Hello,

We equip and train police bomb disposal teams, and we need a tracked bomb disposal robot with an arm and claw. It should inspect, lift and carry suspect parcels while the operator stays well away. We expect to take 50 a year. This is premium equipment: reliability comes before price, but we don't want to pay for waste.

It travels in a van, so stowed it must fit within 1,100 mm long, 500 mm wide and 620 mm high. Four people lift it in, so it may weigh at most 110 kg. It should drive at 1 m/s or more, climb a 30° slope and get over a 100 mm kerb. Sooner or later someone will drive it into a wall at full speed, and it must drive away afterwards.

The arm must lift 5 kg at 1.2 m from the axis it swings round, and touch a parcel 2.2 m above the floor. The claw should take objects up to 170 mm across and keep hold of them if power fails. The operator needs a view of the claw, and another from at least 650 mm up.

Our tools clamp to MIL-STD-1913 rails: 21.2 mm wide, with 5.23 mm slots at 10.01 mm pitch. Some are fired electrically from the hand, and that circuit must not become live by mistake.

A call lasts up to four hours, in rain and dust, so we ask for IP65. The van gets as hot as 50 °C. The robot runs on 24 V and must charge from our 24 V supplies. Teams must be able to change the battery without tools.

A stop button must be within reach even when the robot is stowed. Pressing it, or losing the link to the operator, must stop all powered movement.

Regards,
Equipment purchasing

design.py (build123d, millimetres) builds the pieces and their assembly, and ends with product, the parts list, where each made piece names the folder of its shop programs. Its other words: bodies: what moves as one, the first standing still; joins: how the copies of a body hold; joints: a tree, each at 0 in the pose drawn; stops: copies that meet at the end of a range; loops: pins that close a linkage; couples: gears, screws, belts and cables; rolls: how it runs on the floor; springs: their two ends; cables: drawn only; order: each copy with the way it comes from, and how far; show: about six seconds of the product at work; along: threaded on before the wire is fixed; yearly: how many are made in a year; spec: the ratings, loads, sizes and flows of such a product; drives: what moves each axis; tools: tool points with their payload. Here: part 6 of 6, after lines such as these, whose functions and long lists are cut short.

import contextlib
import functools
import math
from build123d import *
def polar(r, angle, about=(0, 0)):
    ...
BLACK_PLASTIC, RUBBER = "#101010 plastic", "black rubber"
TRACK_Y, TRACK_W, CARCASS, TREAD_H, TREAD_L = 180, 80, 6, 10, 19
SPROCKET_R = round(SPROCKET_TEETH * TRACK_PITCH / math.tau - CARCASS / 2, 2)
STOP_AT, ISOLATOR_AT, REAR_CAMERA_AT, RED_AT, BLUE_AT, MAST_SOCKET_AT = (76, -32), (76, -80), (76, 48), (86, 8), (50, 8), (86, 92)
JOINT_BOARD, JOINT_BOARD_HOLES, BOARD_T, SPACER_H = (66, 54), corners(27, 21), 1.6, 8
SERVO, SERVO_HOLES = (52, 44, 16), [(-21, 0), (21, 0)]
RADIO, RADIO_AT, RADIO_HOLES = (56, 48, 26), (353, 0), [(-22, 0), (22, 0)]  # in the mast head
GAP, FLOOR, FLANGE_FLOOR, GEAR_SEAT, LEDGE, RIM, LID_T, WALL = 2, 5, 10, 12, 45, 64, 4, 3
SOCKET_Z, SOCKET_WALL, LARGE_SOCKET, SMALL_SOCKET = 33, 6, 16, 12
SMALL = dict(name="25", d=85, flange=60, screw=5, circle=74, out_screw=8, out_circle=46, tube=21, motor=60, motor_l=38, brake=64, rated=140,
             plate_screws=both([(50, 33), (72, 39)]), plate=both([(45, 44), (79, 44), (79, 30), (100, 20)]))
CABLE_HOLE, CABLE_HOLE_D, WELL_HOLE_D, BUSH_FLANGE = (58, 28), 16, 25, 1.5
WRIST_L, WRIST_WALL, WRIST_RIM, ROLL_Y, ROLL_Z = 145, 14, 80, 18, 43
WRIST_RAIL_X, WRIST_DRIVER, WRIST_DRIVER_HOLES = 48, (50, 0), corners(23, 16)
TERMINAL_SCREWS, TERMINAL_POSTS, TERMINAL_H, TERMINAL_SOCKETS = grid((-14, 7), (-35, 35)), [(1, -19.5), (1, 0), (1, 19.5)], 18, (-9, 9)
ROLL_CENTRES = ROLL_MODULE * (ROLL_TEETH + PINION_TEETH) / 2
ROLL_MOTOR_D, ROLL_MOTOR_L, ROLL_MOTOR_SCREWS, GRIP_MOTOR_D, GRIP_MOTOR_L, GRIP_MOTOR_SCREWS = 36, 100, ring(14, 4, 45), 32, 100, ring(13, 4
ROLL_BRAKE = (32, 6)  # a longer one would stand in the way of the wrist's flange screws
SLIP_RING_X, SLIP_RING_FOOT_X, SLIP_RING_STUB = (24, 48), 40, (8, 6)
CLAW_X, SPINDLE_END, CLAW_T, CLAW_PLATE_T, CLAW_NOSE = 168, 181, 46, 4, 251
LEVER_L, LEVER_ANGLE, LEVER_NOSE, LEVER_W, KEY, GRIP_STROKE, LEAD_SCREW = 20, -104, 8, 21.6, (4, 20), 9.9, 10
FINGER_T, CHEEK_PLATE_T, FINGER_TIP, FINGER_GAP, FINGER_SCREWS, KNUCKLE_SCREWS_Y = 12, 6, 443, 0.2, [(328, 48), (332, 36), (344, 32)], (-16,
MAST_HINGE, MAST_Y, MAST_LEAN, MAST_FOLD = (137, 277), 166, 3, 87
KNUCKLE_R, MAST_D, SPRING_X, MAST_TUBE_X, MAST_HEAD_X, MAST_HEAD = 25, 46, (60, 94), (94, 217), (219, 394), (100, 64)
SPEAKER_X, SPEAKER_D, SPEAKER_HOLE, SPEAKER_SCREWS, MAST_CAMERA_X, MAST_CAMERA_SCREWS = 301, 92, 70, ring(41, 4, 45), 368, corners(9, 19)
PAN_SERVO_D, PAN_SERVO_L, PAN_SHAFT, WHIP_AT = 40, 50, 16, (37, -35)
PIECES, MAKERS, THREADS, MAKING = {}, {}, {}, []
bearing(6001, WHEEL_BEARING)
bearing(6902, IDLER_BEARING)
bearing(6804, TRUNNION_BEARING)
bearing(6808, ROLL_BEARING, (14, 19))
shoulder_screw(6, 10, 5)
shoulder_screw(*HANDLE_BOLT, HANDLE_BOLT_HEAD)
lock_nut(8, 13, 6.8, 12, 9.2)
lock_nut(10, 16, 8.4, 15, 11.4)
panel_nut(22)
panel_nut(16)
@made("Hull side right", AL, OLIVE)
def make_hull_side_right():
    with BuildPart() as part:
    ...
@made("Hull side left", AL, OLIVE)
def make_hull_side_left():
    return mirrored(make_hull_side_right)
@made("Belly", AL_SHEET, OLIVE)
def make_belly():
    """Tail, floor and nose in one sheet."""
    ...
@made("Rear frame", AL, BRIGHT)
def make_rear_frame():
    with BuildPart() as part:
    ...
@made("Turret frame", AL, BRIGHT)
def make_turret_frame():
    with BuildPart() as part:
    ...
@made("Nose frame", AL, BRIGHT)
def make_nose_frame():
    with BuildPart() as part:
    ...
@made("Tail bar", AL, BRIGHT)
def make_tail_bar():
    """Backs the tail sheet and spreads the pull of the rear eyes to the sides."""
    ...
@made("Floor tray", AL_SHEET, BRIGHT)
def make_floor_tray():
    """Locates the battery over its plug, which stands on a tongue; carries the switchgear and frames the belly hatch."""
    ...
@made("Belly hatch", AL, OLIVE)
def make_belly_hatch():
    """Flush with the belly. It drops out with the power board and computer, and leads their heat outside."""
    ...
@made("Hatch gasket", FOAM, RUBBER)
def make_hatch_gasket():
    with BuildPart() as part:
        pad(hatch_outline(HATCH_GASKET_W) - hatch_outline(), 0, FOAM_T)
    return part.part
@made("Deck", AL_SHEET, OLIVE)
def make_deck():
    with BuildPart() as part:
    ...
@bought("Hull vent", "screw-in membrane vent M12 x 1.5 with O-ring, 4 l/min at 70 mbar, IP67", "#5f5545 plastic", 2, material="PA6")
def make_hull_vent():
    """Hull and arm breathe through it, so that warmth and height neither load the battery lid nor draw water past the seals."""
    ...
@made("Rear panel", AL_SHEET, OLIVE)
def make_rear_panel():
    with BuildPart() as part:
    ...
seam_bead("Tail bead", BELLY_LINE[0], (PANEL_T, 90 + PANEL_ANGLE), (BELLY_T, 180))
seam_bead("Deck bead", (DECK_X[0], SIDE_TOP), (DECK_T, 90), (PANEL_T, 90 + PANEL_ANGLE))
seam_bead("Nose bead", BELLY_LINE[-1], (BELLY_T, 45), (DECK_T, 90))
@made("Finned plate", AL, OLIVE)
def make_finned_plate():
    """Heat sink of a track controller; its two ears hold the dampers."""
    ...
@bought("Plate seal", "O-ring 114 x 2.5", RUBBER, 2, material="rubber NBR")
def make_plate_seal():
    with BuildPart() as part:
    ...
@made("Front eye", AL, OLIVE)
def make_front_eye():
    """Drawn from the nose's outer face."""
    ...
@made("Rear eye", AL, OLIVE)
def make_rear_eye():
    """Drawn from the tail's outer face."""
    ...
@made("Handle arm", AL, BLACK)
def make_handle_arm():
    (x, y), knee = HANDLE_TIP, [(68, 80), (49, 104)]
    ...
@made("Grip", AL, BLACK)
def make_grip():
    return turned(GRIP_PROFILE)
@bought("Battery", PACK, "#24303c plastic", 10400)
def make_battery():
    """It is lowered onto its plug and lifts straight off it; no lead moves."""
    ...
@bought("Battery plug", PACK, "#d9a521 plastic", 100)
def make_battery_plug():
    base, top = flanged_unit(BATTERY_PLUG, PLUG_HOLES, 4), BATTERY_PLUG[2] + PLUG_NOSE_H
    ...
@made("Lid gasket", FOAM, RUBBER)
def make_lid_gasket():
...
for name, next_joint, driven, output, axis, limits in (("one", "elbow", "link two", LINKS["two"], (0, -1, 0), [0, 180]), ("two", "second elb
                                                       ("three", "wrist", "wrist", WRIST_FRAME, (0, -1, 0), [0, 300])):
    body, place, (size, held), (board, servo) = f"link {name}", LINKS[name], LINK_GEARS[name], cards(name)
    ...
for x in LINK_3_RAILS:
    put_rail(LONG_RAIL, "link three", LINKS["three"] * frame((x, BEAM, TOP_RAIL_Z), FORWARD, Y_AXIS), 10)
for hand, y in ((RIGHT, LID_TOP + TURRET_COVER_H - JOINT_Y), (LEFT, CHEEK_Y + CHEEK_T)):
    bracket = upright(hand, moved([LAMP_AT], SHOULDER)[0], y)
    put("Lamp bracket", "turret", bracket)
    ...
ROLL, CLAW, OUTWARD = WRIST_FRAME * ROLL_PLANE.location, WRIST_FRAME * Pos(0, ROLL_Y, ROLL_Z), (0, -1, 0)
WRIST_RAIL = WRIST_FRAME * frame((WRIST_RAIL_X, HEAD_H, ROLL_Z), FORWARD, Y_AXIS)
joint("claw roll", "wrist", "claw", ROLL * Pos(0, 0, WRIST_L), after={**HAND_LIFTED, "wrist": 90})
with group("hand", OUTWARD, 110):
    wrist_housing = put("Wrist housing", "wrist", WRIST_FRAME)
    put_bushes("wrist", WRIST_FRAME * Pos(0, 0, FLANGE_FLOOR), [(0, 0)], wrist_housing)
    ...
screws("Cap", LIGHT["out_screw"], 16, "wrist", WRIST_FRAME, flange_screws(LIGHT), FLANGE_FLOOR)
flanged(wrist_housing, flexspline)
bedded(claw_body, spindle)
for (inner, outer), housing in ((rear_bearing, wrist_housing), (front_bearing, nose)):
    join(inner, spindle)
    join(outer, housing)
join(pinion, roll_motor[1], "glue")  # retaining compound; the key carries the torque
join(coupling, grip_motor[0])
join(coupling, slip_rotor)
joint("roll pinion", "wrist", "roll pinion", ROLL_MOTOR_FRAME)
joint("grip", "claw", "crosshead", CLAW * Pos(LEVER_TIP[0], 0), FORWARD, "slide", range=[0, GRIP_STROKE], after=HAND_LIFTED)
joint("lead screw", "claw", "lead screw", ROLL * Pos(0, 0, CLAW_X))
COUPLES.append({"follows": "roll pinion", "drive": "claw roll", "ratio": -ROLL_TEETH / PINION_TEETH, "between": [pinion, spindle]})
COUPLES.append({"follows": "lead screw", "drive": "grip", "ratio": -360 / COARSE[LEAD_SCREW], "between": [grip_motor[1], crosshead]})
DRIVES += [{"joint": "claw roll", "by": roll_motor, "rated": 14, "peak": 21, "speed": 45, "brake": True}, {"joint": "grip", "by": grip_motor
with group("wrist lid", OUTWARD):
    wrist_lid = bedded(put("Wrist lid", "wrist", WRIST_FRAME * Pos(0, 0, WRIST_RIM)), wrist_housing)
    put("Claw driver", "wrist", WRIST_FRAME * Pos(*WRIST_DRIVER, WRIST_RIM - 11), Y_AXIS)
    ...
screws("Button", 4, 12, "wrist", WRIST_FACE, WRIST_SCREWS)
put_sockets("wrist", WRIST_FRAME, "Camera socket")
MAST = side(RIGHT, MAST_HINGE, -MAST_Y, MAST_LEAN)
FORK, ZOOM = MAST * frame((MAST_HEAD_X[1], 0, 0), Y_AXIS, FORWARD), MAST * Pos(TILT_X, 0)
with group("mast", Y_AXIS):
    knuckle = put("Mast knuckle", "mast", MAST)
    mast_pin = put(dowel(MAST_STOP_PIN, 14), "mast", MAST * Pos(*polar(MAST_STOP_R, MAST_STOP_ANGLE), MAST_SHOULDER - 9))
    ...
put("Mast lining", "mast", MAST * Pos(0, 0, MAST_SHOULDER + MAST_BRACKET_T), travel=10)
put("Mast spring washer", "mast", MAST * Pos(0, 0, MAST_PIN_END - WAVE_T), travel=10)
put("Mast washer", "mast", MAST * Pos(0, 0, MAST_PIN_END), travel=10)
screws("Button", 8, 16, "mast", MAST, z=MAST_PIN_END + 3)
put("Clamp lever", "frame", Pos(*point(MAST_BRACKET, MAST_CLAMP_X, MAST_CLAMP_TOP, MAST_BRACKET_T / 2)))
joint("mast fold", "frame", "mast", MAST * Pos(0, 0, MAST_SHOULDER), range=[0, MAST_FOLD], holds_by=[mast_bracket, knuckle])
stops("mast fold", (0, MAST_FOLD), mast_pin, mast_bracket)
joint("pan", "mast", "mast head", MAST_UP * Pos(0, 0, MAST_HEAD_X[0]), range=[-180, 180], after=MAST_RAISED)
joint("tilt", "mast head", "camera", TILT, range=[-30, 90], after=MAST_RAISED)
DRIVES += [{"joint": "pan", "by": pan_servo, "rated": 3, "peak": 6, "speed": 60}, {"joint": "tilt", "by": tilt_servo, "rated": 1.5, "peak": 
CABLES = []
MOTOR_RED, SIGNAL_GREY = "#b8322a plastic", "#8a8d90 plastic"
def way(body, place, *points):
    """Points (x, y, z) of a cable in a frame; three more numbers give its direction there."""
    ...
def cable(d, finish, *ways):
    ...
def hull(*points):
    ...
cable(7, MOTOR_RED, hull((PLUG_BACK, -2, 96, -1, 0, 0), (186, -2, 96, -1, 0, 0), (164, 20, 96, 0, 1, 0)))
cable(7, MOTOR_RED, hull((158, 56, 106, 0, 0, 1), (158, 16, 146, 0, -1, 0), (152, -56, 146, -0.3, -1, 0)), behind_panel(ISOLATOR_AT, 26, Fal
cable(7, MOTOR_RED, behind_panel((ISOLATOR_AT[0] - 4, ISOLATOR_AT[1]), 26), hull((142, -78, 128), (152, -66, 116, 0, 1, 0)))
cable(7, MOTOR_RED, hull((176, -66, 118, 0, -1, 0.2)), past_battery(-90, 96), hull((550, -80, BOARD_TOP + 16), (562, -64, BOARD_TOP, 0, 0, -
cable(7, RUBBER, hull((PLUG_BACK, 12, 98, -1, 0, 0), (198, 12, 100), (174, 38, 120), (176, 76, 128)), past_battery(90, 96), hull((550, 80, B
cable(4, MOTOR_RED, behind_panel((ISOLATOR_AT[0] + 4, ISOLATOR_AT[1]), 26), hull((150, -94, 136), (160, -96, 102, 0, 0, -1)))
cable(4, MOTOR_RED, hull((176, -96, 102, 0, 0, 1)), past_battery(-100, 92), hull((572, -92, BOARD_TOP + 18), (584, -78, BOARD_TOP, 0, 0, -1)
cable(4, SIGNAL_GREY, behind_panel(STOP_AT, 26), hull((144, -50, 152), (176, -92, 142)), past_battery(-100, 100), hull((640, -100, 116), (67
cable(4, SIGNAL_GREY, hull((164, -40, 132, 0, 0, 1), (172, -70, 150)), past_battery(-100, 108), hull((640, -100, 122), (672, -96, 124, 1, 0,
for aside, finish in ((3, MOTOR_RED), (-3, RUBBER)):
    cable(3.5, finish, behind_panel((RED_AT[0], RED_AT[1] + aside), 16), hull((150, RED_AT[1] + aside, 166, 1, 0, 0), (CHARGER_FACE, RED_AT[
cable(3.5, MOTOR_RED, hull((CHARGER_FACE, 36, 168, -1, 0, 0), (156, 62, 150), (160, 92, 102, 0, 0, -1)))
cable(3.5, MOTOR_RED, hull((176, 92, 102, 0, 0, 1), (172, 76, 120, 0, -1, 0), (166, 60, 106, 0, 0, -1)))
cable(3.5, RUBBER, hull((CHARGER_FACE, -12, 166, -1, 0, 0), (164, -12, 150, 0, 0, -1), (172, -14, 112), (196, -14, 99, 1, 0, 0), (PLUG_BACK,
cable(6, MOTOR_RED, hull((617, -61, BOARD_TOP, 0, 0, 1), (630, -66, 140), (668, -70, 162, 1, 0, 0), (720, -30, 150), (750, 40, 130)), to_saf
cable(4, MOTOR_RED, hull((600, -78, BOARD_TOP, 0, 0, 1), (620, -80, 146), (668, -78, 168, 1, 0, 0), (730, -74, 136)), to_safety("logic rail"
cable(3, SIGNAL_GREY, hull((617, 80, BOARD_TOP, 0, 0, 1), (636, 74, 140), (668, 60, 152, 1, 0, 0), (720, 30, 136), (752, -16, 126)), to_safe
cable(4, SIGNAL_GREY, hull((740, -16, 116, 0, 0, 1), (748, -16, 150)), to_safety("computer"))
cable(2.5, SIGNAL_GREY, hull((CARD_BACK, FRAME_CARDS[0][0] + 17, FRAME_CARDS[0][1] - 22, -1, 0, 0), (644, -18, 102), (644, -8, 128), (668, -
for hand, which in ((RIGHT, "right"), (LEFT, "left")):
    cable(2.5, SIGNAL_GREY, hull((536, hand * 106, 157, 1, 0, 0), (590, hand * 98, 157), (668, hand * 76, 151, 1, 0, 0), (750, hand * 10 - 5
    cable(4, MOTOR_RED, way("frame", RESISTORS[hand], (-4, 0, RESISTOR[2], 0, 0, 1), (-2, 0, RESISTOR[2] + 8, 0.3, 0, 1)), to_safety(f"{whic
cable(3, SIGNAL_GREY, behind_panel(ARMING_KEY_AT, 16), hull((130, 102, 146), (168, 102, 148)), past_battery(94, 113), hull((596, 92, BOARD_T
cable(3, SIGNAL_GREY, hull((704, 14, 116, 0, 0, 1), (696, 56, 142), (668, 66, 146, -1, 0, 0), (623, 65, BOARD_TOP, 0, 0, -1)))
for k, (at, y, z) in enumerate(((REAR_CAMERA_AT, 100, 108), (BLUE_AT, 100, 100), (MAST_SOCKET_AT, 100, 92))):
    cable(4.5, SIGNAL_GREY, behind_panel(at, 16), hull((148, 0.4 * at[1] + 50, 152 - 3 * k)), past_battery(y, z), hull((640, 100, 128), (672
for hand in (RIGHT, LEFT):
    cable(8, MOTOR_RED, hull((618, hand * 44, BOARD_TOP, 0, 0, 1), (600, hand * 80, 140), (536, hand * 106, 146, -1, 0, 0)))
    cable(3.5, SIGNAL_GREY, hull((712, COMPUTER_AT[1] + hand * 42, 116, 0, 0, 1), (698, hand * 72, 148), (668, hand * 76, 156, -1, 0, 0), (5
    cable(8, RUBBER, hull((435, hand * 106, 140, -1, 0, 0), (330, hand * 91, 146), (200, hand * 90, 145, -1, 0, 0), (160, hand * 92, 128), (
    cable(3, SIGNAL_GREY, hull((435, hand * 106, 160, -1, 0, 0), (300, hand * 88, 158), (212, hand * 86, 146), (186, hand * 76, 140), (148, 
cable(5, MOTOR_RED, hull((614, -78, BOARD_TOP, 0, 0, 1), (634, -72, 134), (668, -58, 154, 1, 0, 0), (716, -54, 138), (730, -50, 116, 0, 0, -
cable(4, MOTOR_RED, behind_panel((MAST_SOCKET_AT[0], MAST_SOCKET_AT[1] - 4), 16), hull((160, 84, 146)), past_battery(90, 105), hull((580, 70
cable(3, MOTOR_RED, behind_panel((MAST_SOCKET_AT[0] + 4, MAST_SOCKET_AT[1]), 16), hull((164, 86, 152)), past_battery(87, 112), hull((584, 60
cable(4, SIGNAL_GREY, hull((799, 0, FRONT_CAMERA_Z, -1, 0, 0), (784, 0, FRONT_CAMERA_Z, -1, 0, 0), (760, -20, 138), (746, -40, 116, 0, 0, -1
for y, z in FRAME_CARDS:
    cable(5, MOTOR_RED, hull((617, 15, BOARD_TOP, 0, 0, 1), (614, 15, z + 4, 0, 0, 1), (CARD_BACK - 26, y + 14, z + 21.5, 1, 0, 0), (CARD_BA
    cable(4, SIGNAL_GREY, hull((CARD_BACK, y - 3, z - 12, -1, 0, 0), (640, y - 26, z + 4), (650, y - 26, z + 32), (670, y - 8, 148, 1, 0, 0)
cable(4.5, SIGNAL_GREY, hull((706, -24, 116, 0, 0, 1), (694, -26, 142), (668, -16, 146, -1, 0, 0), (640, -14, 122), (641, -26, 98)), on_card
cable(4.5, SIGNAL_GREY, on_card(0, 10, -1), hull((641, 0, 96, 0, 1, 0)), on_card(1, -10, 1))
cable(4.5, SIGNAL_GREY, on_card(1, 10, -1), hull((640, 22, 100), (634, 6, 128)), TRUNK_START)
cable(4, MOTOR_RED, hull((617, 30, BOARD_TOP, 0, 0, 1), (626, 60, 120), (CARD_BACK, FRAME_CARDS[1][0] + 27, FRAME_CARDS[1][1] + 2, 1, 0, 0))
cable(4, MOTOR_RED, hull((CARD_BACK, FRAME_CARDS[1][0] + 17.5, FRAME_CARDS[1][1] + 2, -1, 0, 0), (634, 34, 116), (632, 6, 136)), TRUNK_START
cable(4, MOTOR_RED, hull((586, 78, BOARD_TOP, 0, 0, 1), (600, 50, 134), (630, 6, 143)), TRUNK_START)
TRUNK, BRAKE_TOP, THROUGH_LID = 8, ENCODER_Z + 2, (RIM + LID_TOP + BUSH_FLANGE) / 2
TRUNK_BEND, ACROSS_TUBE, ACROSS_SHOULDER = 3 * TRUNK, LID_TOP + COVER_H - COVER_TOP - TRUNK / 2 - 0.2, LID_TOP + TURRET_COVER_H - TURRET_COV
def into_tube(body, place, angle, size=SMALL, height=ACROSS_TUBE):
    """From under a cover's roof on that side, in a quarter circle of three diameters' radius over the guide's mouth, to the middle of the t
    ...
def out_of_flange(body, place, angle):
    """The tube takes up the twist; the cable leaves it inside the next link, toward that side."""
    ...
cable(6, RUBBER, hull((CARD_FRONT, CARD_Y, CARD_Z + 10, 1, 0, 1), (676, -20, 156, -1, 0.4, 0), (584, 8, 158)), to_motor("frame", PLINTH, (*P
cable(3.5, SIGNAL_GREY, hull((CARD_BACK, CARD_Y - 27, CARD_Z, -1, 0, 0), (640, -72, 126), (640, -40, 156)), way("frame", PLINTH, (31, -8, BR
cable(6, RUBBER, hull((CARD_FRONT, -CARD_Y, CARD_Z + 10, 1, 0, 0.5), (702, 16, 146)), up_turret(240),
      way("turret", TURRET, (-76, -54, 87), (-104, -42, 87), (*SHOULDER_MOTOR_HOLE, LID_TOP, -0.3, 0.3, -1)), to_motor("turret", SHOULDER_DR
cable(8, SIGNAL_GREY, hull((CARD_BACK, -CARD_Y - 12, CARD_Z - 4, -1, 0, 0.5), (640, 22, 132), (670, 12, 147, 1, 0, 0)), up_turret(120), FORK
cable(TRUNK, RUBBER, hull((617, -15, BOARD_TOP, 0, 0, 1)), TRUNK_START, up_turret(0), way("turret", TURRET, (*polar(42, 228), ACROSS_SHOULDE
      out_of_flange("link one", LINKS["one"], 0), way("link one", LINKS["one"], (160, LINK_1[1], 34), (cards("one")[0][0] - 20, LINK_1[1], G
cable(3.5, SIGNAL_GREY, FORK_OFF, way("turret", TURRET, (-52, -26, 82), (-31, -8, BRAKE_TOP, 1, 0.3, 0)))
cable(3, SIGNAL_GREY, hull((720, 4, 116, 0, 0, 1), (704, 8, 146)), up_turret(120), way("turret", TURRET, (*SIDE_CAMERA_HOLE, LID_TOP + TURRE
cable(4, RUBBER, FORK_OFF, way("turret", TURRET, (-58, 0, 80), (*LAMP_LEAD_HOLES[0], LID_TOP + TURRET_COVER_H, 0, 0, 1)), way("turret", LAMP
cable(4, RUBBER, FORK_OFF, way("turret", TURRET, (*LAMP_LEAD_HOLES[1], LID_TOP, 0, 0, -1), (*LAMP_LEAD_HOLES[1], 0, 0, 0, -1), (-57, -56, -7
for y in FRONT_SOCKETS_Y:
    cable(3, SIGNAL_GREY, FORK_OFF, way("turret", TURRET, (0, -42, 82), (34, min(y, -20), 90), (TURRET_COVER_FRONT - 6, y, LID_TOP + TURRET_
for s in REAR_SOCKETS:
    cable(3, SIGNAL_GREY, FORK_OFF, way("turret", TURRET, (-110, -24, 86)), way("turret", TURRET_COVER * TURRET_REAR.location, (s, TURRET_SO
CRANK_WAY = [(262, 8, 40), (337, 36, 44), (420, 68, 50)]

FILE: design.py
for name, following in (("one", "two"), ("two", "three"), ("three", None)):
    body, place, drive, (board, servo) = f"link {name}", LINKS[name], FAR_ENDS[name], cards(name)
    on_board = lambda x, y, up: (board[0] + x, board[1] + y, GEAR_SEAT + BOARD_T, 0, 0, up)
    along = lambda side: way(body, place, *[(x, y + side, z) for x, y, z in (CRANK_WAY if name == "two" else [(servo[0] + 30, servo[1], 44)])])
    cable(4, MOTOR_RED, way(body, place, on_board(22, 8, 1), (servo[0] - 28, servo[1] + 8, 40, 1, 0, 0), (servo[0] - 10, servo[1] + 8, GEAR_SEAT + SERVO[2], 0, 0, -1)))
    cable(5, RUBBER, way(body, place, (servo[0] + 10, servo[1] + 10, GEAR_SEAT + SERVO[2], 1, 0, 1)), along(8), way(body, drive, (SMALL["centres"] + LINK_GEARS[name][1]["motor"] / 2, -6, 30, -1, 0, 0)))
    cable(3.5, SIGNAL_GREY, way(body, place, on_board(14, -2, 1)), along(-2), way(body, drive, (122, 13, 57), (78, 20, 55)), way(body, drive, (CABLE_HOLE[0], CABLE_HOLE[1] - 4, THROUGH_LID, -0.3, 0, 1), (47, 18, 78), (31, 8, BRAKE_TOP, -1, -0.4, 0)))
    angle = math.degrees(math.atan2(*CABLE_HOLE[::-1]))
    onward = (f"link {following}", LINKS[following]) if following else ("wrist", WRIST_FRAME)
    end = [(cards(following)[0][0] - 50, 0, 34), (cards(following)[0][0] - 20, 0, GEAR_SEAT + BOARD_T, 0.3, 0, -1)] if following else [(22, 8, WRIST_RIM - 6, 1, 0, 0.6)]
    cable(TRUNK, RUBBER, way(body, place, on_board(4, -12, 1)), along(-10), way(body, drive, (122, 21, 53), (CABLE_HOLE[0] + 22, CABLE_HOLE[1] + 1, 53, -1, 0.1, 0), (CABLE_HOLE[0] - 1, CABLE_HOLE[1] + 1.5, THROUGH_LID, -0.3, 0, 1), (*polar(32, angle), ACROSS_TUBE, *polar(-1, angle), 0)),
          into_tube(body, drive, angle), out_of_flange(*onward, 0) if following else way(*onward, (0, 0, 34, 0, 0, 1)), way(*onward, *end))
    for face in (END_FACE, FACET) * (name != "one"):
        cable(4, SIGNAL_GREY, way(body, place, on_board(-18, 12, 1), (70, 14, 46), (0, 14, 46)), way(body, place * face.location, (0, SOCKET_Z, -SOCKET_WALL, 0, 0, 1)))

DRIVER_BACK = (WRIST_DRIVER[0] - 28, WRIST_RIM - 6)
from_driver = lambda y: way("wrist", WRIST_FRAME, (DRIVER_BACK[0], y, DRIVER_BACK[1], -1, 0, -0.2))
cable(4, RUBBER, from_driver(-14), way("wrist", WRIST_FRAME, (2, -19, 58), (WRIST_INNER - ROLL_MOTOR_L - ROLL_BRAKE[1], ROLL_Y - ROLL_CENTRES, ROLL_Z, 1, 0, 0)))
cable(4, RUBBER, from_driver(16), way("wrist", WRIST_FRAME, (6, 18, 58), (SLIP_RING_X[0], ROLL_Y, ROLL_Z, 1, 0, 0)))
cable(3.5, RUBBER, way("claw", ROLL, (0, 0, SLIP_RING_X[1] + SLIP_RING_STUB[1], 0, 0, 1), (0, 0, CLAW_X - GRIP_MOTOR_L, 0, 0, 1)))
for x, y in TERMINAL_POSTS:
    cable(2.5, MOTOR_RED, from_driver(y / 4), way("wrist", WRIST_FRAME, (x, y, WRIST_RIM, 0, 0, 1)))
for x, y in FIRING_LEADS:
    cable(3.5, MOTOR_RED, from_driver(y / 2), way("wrist", WRIST_FRAME, (x, y, WRIST_RIM, 0, 0, 1), (x - 1, y, WRIST_RIM + LID_T + 10, -0.5, 0, 1)))
for face in (END_FACE, FACET):
    cable(4, SIGNAL_GREY, way("wrist", WRIST_FRAME, (0, 0, GEAR_SEAT + 6, 0, 0, 1)), way("wrist", WRIST_FRAME * face.location, (0, SOCKET_Z, -SOCKET_WALL, 0, 0, 1)))
cable(4, RUBBER, way("wrist", WRIST_FRAME * FACET.location, (0, SOCKET_Z, 14, 0, 0, 1)), way("wrist", WRIST_RAIL, (-92, 5, 14), (-55, 0, 35, 1, 0, 0)))

cable(6, RUBBER, way("frame", PANEL_FACE, (*MAST_SOCKET_AT, 52, 0, 0, 1)), hull((82, 120, 252), (78, 160, 248), (104, 204, 262)), way("mast", MAST, (50, -10, -40), (MAST_ENTRY_X - 20, 0, -51, 1, 0, 0), (MAST_ENTRY_X, 0, -MAST_D / 2 - GLAND_H, 0, 0, 1), (MAST_ENTRY_X, 0, -17, 0, 0, 1)),
      way("mast", MAST, (MAST_TUBE_X[1] - PAN_SERVO_L, 0, 0, 1, 0, 0)), way("mast head", MAST, (MAST_HEAD_X[0] + PAN_WALL, 0, 0, 1, 0, 0), (SPEAKER_X - 20, 0, 6, 1, 0, 0)))
HEAD_SPLICE = way("mast head", MAST, (MAST_HEAD_X[0] + 26, 0, 0, 1, 0, 0), (SPEAKER_X, 28, -14))
cable(3, SIGNAL_GREY, HEAD_SPLICE, way("mast head", MAST, (MAST_CAMERA_X - 38, 32, -2), (MAST_CAMERA_X - 10, 12, 10), (MAST_CAMERA_X, 0, MAST_FACE, 0, 0, 1)))
HEAD_EXIT = way("mast head", MAST, (MAST_HEAD_X[1] - 12, *MAST_CABLE_HOLE, 1, 0, 0), (MAST_HEAD_X[1] + SMALL_GLAND_H, *MAST_CABLE_HOLE, 1, 0, 0))
cable(5, RUBBER, HEAD_SPLICE, HEAD_EXIT, way("mast head", ZOOM, (-16, 42, 6, 1, 0, -0.4)))
cable(4, SIGNAL_GREY, HEAD_SPLICE, way("mast head", MAST, (RADIO_AT[0] - RADIO[0] / 2, 12, MAST_BACK + 12, 1, 0, 0)))
for (y, z), hole, hand in zip(WHIPS, COAX_HOLES, (-1, 1)):
    cable(2.5, RUBBER, way("mast head", MAST, (RADIO_AT[0], hand * RADIO[1] / 2, MAST_BACK + 12, 0, hand, 0), (MAST_HEAD_X[1] - 12, *hole, 1, 0, 0), (MAST_HEAD_X[1] + SMALL_GLAND_H, *hole, 1, 0, 0)),
          way("mast head", ZOOM, (-40, y, -44)), way("camera", ZOOM, (-26, y, z - 8), (WHIP_BAR[0] - 9, y, z, 1, 0, 0)))
cable(4, RUBBER, way("mast head", ZOOM, (14.7, 47, -8.5, 1, 0, -0.6), (38, 46, -17)), way("camera", ZOOM, (59, 35, -14), (59, 16, 0), (38, 8, 6, -1, 0, 0)))  # a loop for the whole tilt

def copies(name):
    return [place * MAKERS[name]() for place in COPIES[name]]


if __name__ == "__main__":
    assembly = Compound(children=[
        *copies("Belly"),  # Belly
        *copies("Tail bar"),  # Tail bar
        *copies("Rear eye"),  # Rear eye
        *copies("Front eye"),  # Front eye
        *copies("Cap screw M6x20"),  # Cap screw M6x20
        *copies("Nose frame"),  # Nose frame
        *copies("Cap screw M6x25"),  # Cap screw M6x25
        *copies("Front camera"),  # Front camera
        *copies("Panel nut M22"),  # Panel nut M22
        *copies("Floor tray"),  # Floor tray
        *copies("Button screw M4x8"),  # Button screw M4x8
        *copies("Contactor"),  # Contactor
        *copies("Cap screw M4x8"),  # Cap screw M4x8
        *copies("Main fuse"),  # Main fuse
        *copies("Logic fuse"),  # Logic fuse
        *copies("Charge fuse"),  # Charge fuse
        *copies("Battery plug"),  # Battery plug
        *copies("Spacer"),  # Spacer
        *copies("Safety board"),  # Safety board
        *copies("Cap screw M3x14"),  # Cap screw M3x14
        *copies("Hull side right"),  # Hull side right
        *copies("Braking resistor"),  # Braking resistor
        *copies("Cap screw M4x10"),  # Cap screw M4x10
        *copies("Rear frame"),  # Rear frame
        *copies("Charger"),  # Charger
        *copies("Turret frame"),  # Turret frame
        *copies("Joint board"),  # Joint board
        *copies("Servo drive"),  # Servo drive
        *copies("Cap screw M3x8"),  # Cap screw M3x8
        *copies("Hull side left"),  # Hull side left
        *copies("Button screw M5x25"),  # Button screw M5x25
        *copies("Button screw M5x20"),  # Button screw M5x20
        *copies("Button screw M5x8"),  # Button screw M5x8
        *copies("Button screw M4x10"),  # Button screw M4x10
        *copies("Belly hatch"),  # Belly hatch
        *copies("Hatch gasket"),  # Hatch gasket
        *copies("Computer"),  # Computer
        *copies("Power board"),  # Power board
        *copies("Rear panel"),  # Rear panel
        *copies("Stop guard"),  # Stop guard
        *copies("Stop button"),  # Stop button
        *copies("Isolator"),  # Isolator
        *copies("Rear camera"),  # Rear camera
        *copies("Charge socket"),  # Charge socket
        *copies("Panel nut M16"),  # Panel nut M16
        *copies("Tether socket"),  # Tether socket
        *copies("Mast socket"),  # Mast socket
        *copies("Arming key"),  # Arming key
        *copies("Button screw M4x12"),  # Button screw M4x12
        *copies("Handle arm"),  # Handle arm
        *copies("Shoulder screw 8x12"),  # Shoulder screw 8x12
        *copies("Grip"),  # Grip
        *copies("Cap screw M8x90"),  # Cap screw M8x90
        *copies("Lock nut M8"),  # Lock nut M8
        *copies("Mast bracket"),  # Mast bracket
        *copies("Track gearbox"),  # Track gearbox
        *copies("Track flange"),  # Track flange
        *copies("Track stator"),  # Track stator
        *copies("Track rotor"),  # Track rotor
        *copies("Track brake"),  # Track brake
        *copies("Sprocket"),  # Sprocket
        *copies("Cap screw M6x16"),  # Cap screw M6x16
        *copies("Hub cap"),  # Hub cap
        *copies("Button screw M5x16"),  # Button screw M5x16
        *copies("Finned plate"),  # Finned plate
        *copies("Plate seal"),  # Plate seal
        *copies("Track controller"),  # Track controller
        *copies("Bogie buffer"),  # Bogie buffer
        *copies("Bogie pivot"),  # Bogie pivot
        *copies("Bogie"),  # Bogie
        *copies("Bogie hub"),  # Bogie hub
        *copies("Button screw M5x14"),  # Button screw M5x14
        *copies("Bogie bush"),  # Bogie bush
        *copies("Pivot washer"),  # Pivot washer
        *copies("Button screw M6x12"),  # Button screw M6x12
        *copies("Damper body"),  # Damper body
        *copies("Damper rod"),  # Damper rod
        *copies("Shoulder screw 6x10"),  # Shoulder screw 6x10
        *copies("Short axle"),  # Short axle
        *copies("Axle washer"),  # Axle washer
        *copies("Lock nut M10"),  # Lock nut M10
        *copies("Wheel"),  # Wheel
        *copies("Bearing 6001 inner"),  # Bearing 6001 inner
        *copies("Bearing 6001 outer"),  # Bearing 6001 outer
        *copies("Wheel spacer"),  # Wheel spacer
        *copies("Button screw M8x12"),  # Button screw M8x12
        *copies("Long axle"),  # Long axle
        *copies("Roller"),  # Roller
        *copies("Guard ring"),  # Guard ring
        *copies("Diamond pin 8x16"),  # Diamond pin 8x16
        *copies("Dowel 8x16"),  # Dowel 8x16
        *copies("Idler anchor right"),  # Idler anchor right
        *copies("Button screw M6x20"),  # Button screw M6x20
        *copies("Idler rod"),  # Idler rod
        *copies("Set screw M6x20"),  # Set screw M6x20
        *copies("Recoil screw"),  # Recoil screw
        *copies("Dowel 6x40"),  # Dowel 6x40
        *copies("Idler spring"),  # Idler spring
        *copies("Idler slider"),  # Idler slider
        *copies("Dowel 4x40"),  # Dowel 4x40
        *copies("Idler axle"),  # Idler axle
        *copies("Bearing 6902 inner"),  # Bearing 6902 inner
        *copies("Bearing 6902 outer"),  # Bearing 6902 outer
        *copies("Track"),  # Track
        *copies("Idler anchor left"),  # Idler anchor left
        *copies("Deck"),  # Deck
        *copies("Plinth"),  # Plinth
        *copies("Gear case 32"),  # Gear case 32
        *copies("Flexspline 32"),  # Flexspline 32
        *copies("Wave generator 32"),  # Wave generator 32
        *copies("Cap screw M6x40"),  # Cap screw M6x40
        *copies("Large cable tube"),  # Large cable tube
        *copies("Motor stator 68"),  # Motor stator 68
        *copies("Motor rotor 68"),  # Motor rotor 68
        *copies("Large motor plate"),  # Large motor plate
        *copies("Motor pulley"),  # Motor pulley
        *copies("Large gear pulley"),  # Large gear pulley
        *copies("Belt 32"),  # Belt 32
        *copies("Diamond pin 4x10"),  # Diamond pin 4x10
        *copies("Dowel 4x10"),  # Dowel 4x10
        *copies("Plinth lid"),  # Plinth lid
        *copies("Cable bush"),  # Cable bush
        *copies("Brake coil 72"),  # Brake coil 72
        *copies("Brake disc 72"),  # Brake disc 72
        *copies("Large encoder shield"),  # Large encoder shield
        *copies("Large encoder head"),  # Large encoder head
        *copies("Large encoder ring"),  # Large encoder ring
        *copies("Button screw M3x20"),  # Button screw M3x20
        *copies("Large cable guide"),  # Large cable guide
        *copies("Button screw M3x5"),  # Button screw M3x5
        *copies("Plinth cover"),  # Plinth cover
        *copies("Hull vent"),  # Hull vent
        *copies("Tail bead"),  # Tail bead
        *copies("Deck bead"),  # Deck bead
        *copies("Nose bead"),  # Nose bead
        *copies("Battery"),  # Battery
        *copies("Lid gasket"),  # Lid gasket
        *copies("Battery lid"),  # Battery lid
        *copies("Bar post"),  # Bar post
        *copies("Cap screw M5x16"),  # Cap screw M5x16
        *copies("Carry bar"),  # Carry bar
        *copies("Battery pad"),  # Battery pad
        *copies("Latch"),  # Latch
        *copies("Turret base"),  # Turret base
        *copies("Cap screw M8x20"),  # Cap screw M8x20
        *copies("Diamond pin 8x24"),  # Diamond pin 8x24
        *copies("Dowel 8x24"),  # Dowel 8x24
        *copies("Shoulder housing"),  # Shoulder housing
        *copies("Lamp grommet"),  # Lamp grommet
        *copies("Cap screw M8x70"),  # Cap screw M8x70
        *copies("Shoulder lid"),  # Shoulder lid
        *copies("Large cable bush"),  # Large cable bush
        *copies("Shoulder cover"),  # Shoulder cover
        *copies("Button screw M4x45"),  # Button screw M4x45
        *copies("Small socket"),  # Small socket
        *copies("Short rail"),  # Short rail
        *copies("Side camera"),  # Side camera
        *copies("Button screw M3x8"),  # Button screw M3x8
        *copies("Link one"),  # Link one
        *copies("Gear case 25"),  # Gear case 25
        *copies("Flexspline 25"),  # Flexspline 25
        *copies("Wave generator 25"),  # Wave generator 25
        *copies("Cap screw M5x40"),  # Cap screw M5x40
        *copies("Cable tube"),  # Cable tube
        *copies("Motor stator 60"),  # Motor stator 60
        *copies("Motor rotor 60"),  # Motor rotor 60
        *copies("Small motor plate"),  # Small motor plate
        *copies("Gear pulley"),  # Gear pulley
        *copies("Belt 25"),  # Belt 25
        *copies("Link one lid"),  # Link one lid
        *copies("Brake coil 70"),  # Brake coil 70
        *copies("Brake disc 70"),  # Brake disc 70
        *copies("Encoder shield"),  # Encoder shield
        *copies("Encoder head"),  # Encoder head
        *copies("Encoder ring"),  # Encoder ring
        *copies("Cable guide"),  # Cable guide
        *copies("Joint cover"),  # Joint cover
        *copies("Button screw M4x20"),  # Button screw M4x20
        *copies("Long rail"),  # Long rail
        *copies("Dowel 4x16"),  # Dowel 4x16
        *copies("Trunnion"),  # Trunnion
        *copies("Button screw M4x16"),  # Button screw M4x16
        *copies("Bearing 6804 inner"),  # Bearing 6804 inner
        *copies("Bearing 6804 outer"),  # Bearing 6804 outer
        *copies("Diamond pin 5x16"),  # Diamond pin 5x16
        *copies("Dowel 5x16"),  # Dowel 5x16
        *copies("Turret cheek"),  # Turret cheek
        *copies("Link two"),  # Link two
        *copies("Link two lid"),  # Link two lid
        *copies("Brake coil 64"),  # Brake coil 64
        *copies("Brake disc 64"),  # Brake disc 64
        *copies("Large socket"),  # Large socket
        *copies("Link three"),  # Link three
        *copies("Gear case 20"),  # Gear case 20
        *copies("Flexspline 20"),  # Flexspline 20
        *copies("Wave generator 20"),  # Wave generator 20
        *copies("Cap screw M4x40"),  # Cap screw M4x40
        *copies("Motor stator 50"),  # Motor stator 50
        *copies("Motor rotor 50"),  # Motor rotor 50
        *copies("Link three lid"),  # Link three lid
        *copies("Brake coil 62"),  # Brake coil 62
        *copies("Brake disc 62"),  # Brake disc 62
        *copies("Lamp bracket"),  # Lamp bracket
        *copies("Lamp case"),  # Lamp case
        *copies("Lamp cap"),  # Lamp cap
        *copies("Hex screw M6x12"),  # Hex screw M6x12
        *copies("Wrist housing"),  # Wrist housing
        *copies("Roll motor"),  # Roll motor
        *copies("Roll shaft"),  # Roll shaft
        *copies("Cap screw M3x16"),  # Cap screw M3x16
        *copies("Bearing 6808 inner"),  # Bearing 6808 inner
        *copies("Bearing 6808 outer"),  # Bearing 6808 outer
        *copies("Roll pinion"),  # Roll pinion
        *copies("Roll spindle"),  # Roll spindle
        *copies("Grip motor"),  # Grip motor
        *copies("Grip screw"),  # Grip screw
        *copies("Cap screw M3x12"),  # Cap screw M3x12
        *copies("Slip ring coupling"),  # Slip ring coupling
        *copies("Diamond pin 4x12"),  # Diamond pin 4x12
        *copies("Dowel 4x12"),  # Dowel 4x12
        *copies("Wrist nose"),  # Wrist nose
        *copies("Pinion bearing"),  # Pinion bearing
        *copies("Cap screw M4x25"),  # Cap screw M4x25
        *copies("Slip ring case"),  # Slip ring case
        *copies("Slip ring rotor"),  # Slip ring rotor
        *copies("Claw camera"),  # Claw camera
        *copies("Claw body"),  # Claw body
        *copies("Crosshead"),  # Crosshead
        *copies("Crank shaft"),  # Crank shaft
        *copies("Key"),  # Key
        *copies("Claw lever"),  # Claw lever
        *copies("Claw plate"),  # Claw plate
        *copies("Shaft seal"),  # Shaft seal
        *copies("Crank bush"),  # Crank bush
        *copies("Button screw M3x10"),  # Button screw M3x10
        *copies("Knuckle bar"),  # Knuckle bar
        *copies("Cap screw M5x25"),  # Cap screw M5x25
        *copies("Crank"),  # Crank
        *copies("Crank washer"),  # Crank washer
        *copies("Push rod"),  # Push rod
        *copies("Crank pin"),  # Crank pin
        *copies("Button screw M4x6"),  # Button screw M4x6
        *copies("Finger tip"),  # Finger tip
        *copies("Finger pad"),  # Finger pad
        *copies("Finger cheek"),  # Finger cheek
        *copies("Finger pin"),  # Finger pin
        *copies("Wrist lid"),  # Wrist lid
        *copies("Claw driver"),  # Claw driver
        *copies("Terminal block"),  # Terminal block
        *copies("Binding post"),  # Binding post
        *copies("Firing socket"),  # Firing socket
        *copies("Camera socket"),  # Camera socket
        *copies("Mast knuckle"),  # Mast knuckle
        *copies("Dowel 6x14"),  # Dowel 6x14
        *copies("Mast shock mount"),  # Mast shock mount
        *copies("Set screw M3x16"),  # Set screw M3x16
        *copies("Mast tube"),  # Mast tube
        *copies("Cable gland"),  # Cable gland
        *copies("Pan servo case"),  # Pan servo case
        *copies("Pan servo shaft"),  # Pan servo shaft
        *copies("Mast head"),  # Mast head
        *copies("Small gland"),  # Small gland
        *copies("Coax gland"),  # Coax gland
        *copies("Vent"),  # Vent
        *copies("Set screw M5x8"),  # Set screw M5x8
        *copies("Loudspeaker"),  # Loudspeaker
        *copies("Mast camera"),  # Mast camera
        *copies("Mast head lid"),  # Mast head lid
        *copies("Radio"),  # Radio
        *copies("Camera fork"),  # Camera fork
        *copies("Zoom camera"),  # Zoom camera
        *copies("Tilt servo case"),  # Tilt servo case
        *copies("Tilt servo shaft"),  # Tilt servo shaft
        *copies("Antenna socket"),  # Antenna socket
        *copies("Whip antenna"),  # Whip antenna
        *copies("Shoulder screw 6x5"),  # Shoulder screw 6x5
        *copies("Mast lining"),  # Mast lining
        *copies("Mast spring washer"),  # Mast spring washer
        *copies("Mast washer"),  # Mast washer
        *copies("Button screw M8x16"),  # Button screw M8x16
        *copies("Clamp lever"),  # Clamp lever
    ])

product = {
    "name": "Tracked bomb disposal robot",
    "yearly": 50,
    "pieces": {name: {**entry, **({"threads": THREADS[name]} if THREADS[name] else {})} for name, entry in PIECES.items()},
    "bodies": BODIES,
    "joins": JOINS,
    "joints": JOINTS,
    "stops": STOPS,
    "loops": LOOPS,
    "couples": COUPLES,
    "springs": SPRINGS,
    "drives": DRIVES,
    "rolls": {"along": list(FORWARD), "wheels": []},  # it runs on its two tracks, and no wheel touches the floor
    # The payload is carried 1,200 from the turret's axis. With link one leaning back, the elbow then takes 163 to 196 N m, and 200 with the arm straight: between its gear's average
    # and peak torque, which at 20 degrees a second leaves the gear 3,000 hours of movement at full load. Its brake holds 352. The computer bars poses in which the robot would rock or tip.
    "tools": [{"on": "Finger tip-1", "at": point(CLAW, FINGER_TIP - 13), "payload_kg": 5}],
    "cables": CABLES,
    "order": GROUPS + STEPS[0],
    "show": [
        {"move": {"mast fold": MAST_FOLD, "second elbow": 45}, "seconds": 1},
        {"move": {"roll": round(math.radians(270) * (SPROCKET_R + CARCASS / 2)), "left track": 270, "right track": 270, "pan": 90, "shoulder": 55, "elbow": 70, "second elbow": 170, "wrist": 90}, "seconds": 1.8},
        {"move": {"turret": -30, "pan": 65, "tilt": -20, "claw roll": 90, "grip": GRIP_STROKE}, "seconds": 1},
        {"move": {"shoulder": 80, "elbow": 88, "second elbow": 265, "wrist": 195}, "seconds": 1.2},
        {"move": {"grip": 2}, "seconds": 0.6},
        {"move": {"shoulder": 40, "elbow": 95, "second elbow": 255, "wrist": 150, "turret": 20, "pan": 105, "tilt": 0}, "seconds": 1.2}],
    "spec": {"size": [980, 440, 550], "grams": 100000, "volts": 24, "ip": 65, "run_hours": 4, "loads": [{"on": "Wheel-5", "newtons": 4500, "way": list(BACK)}]},
}
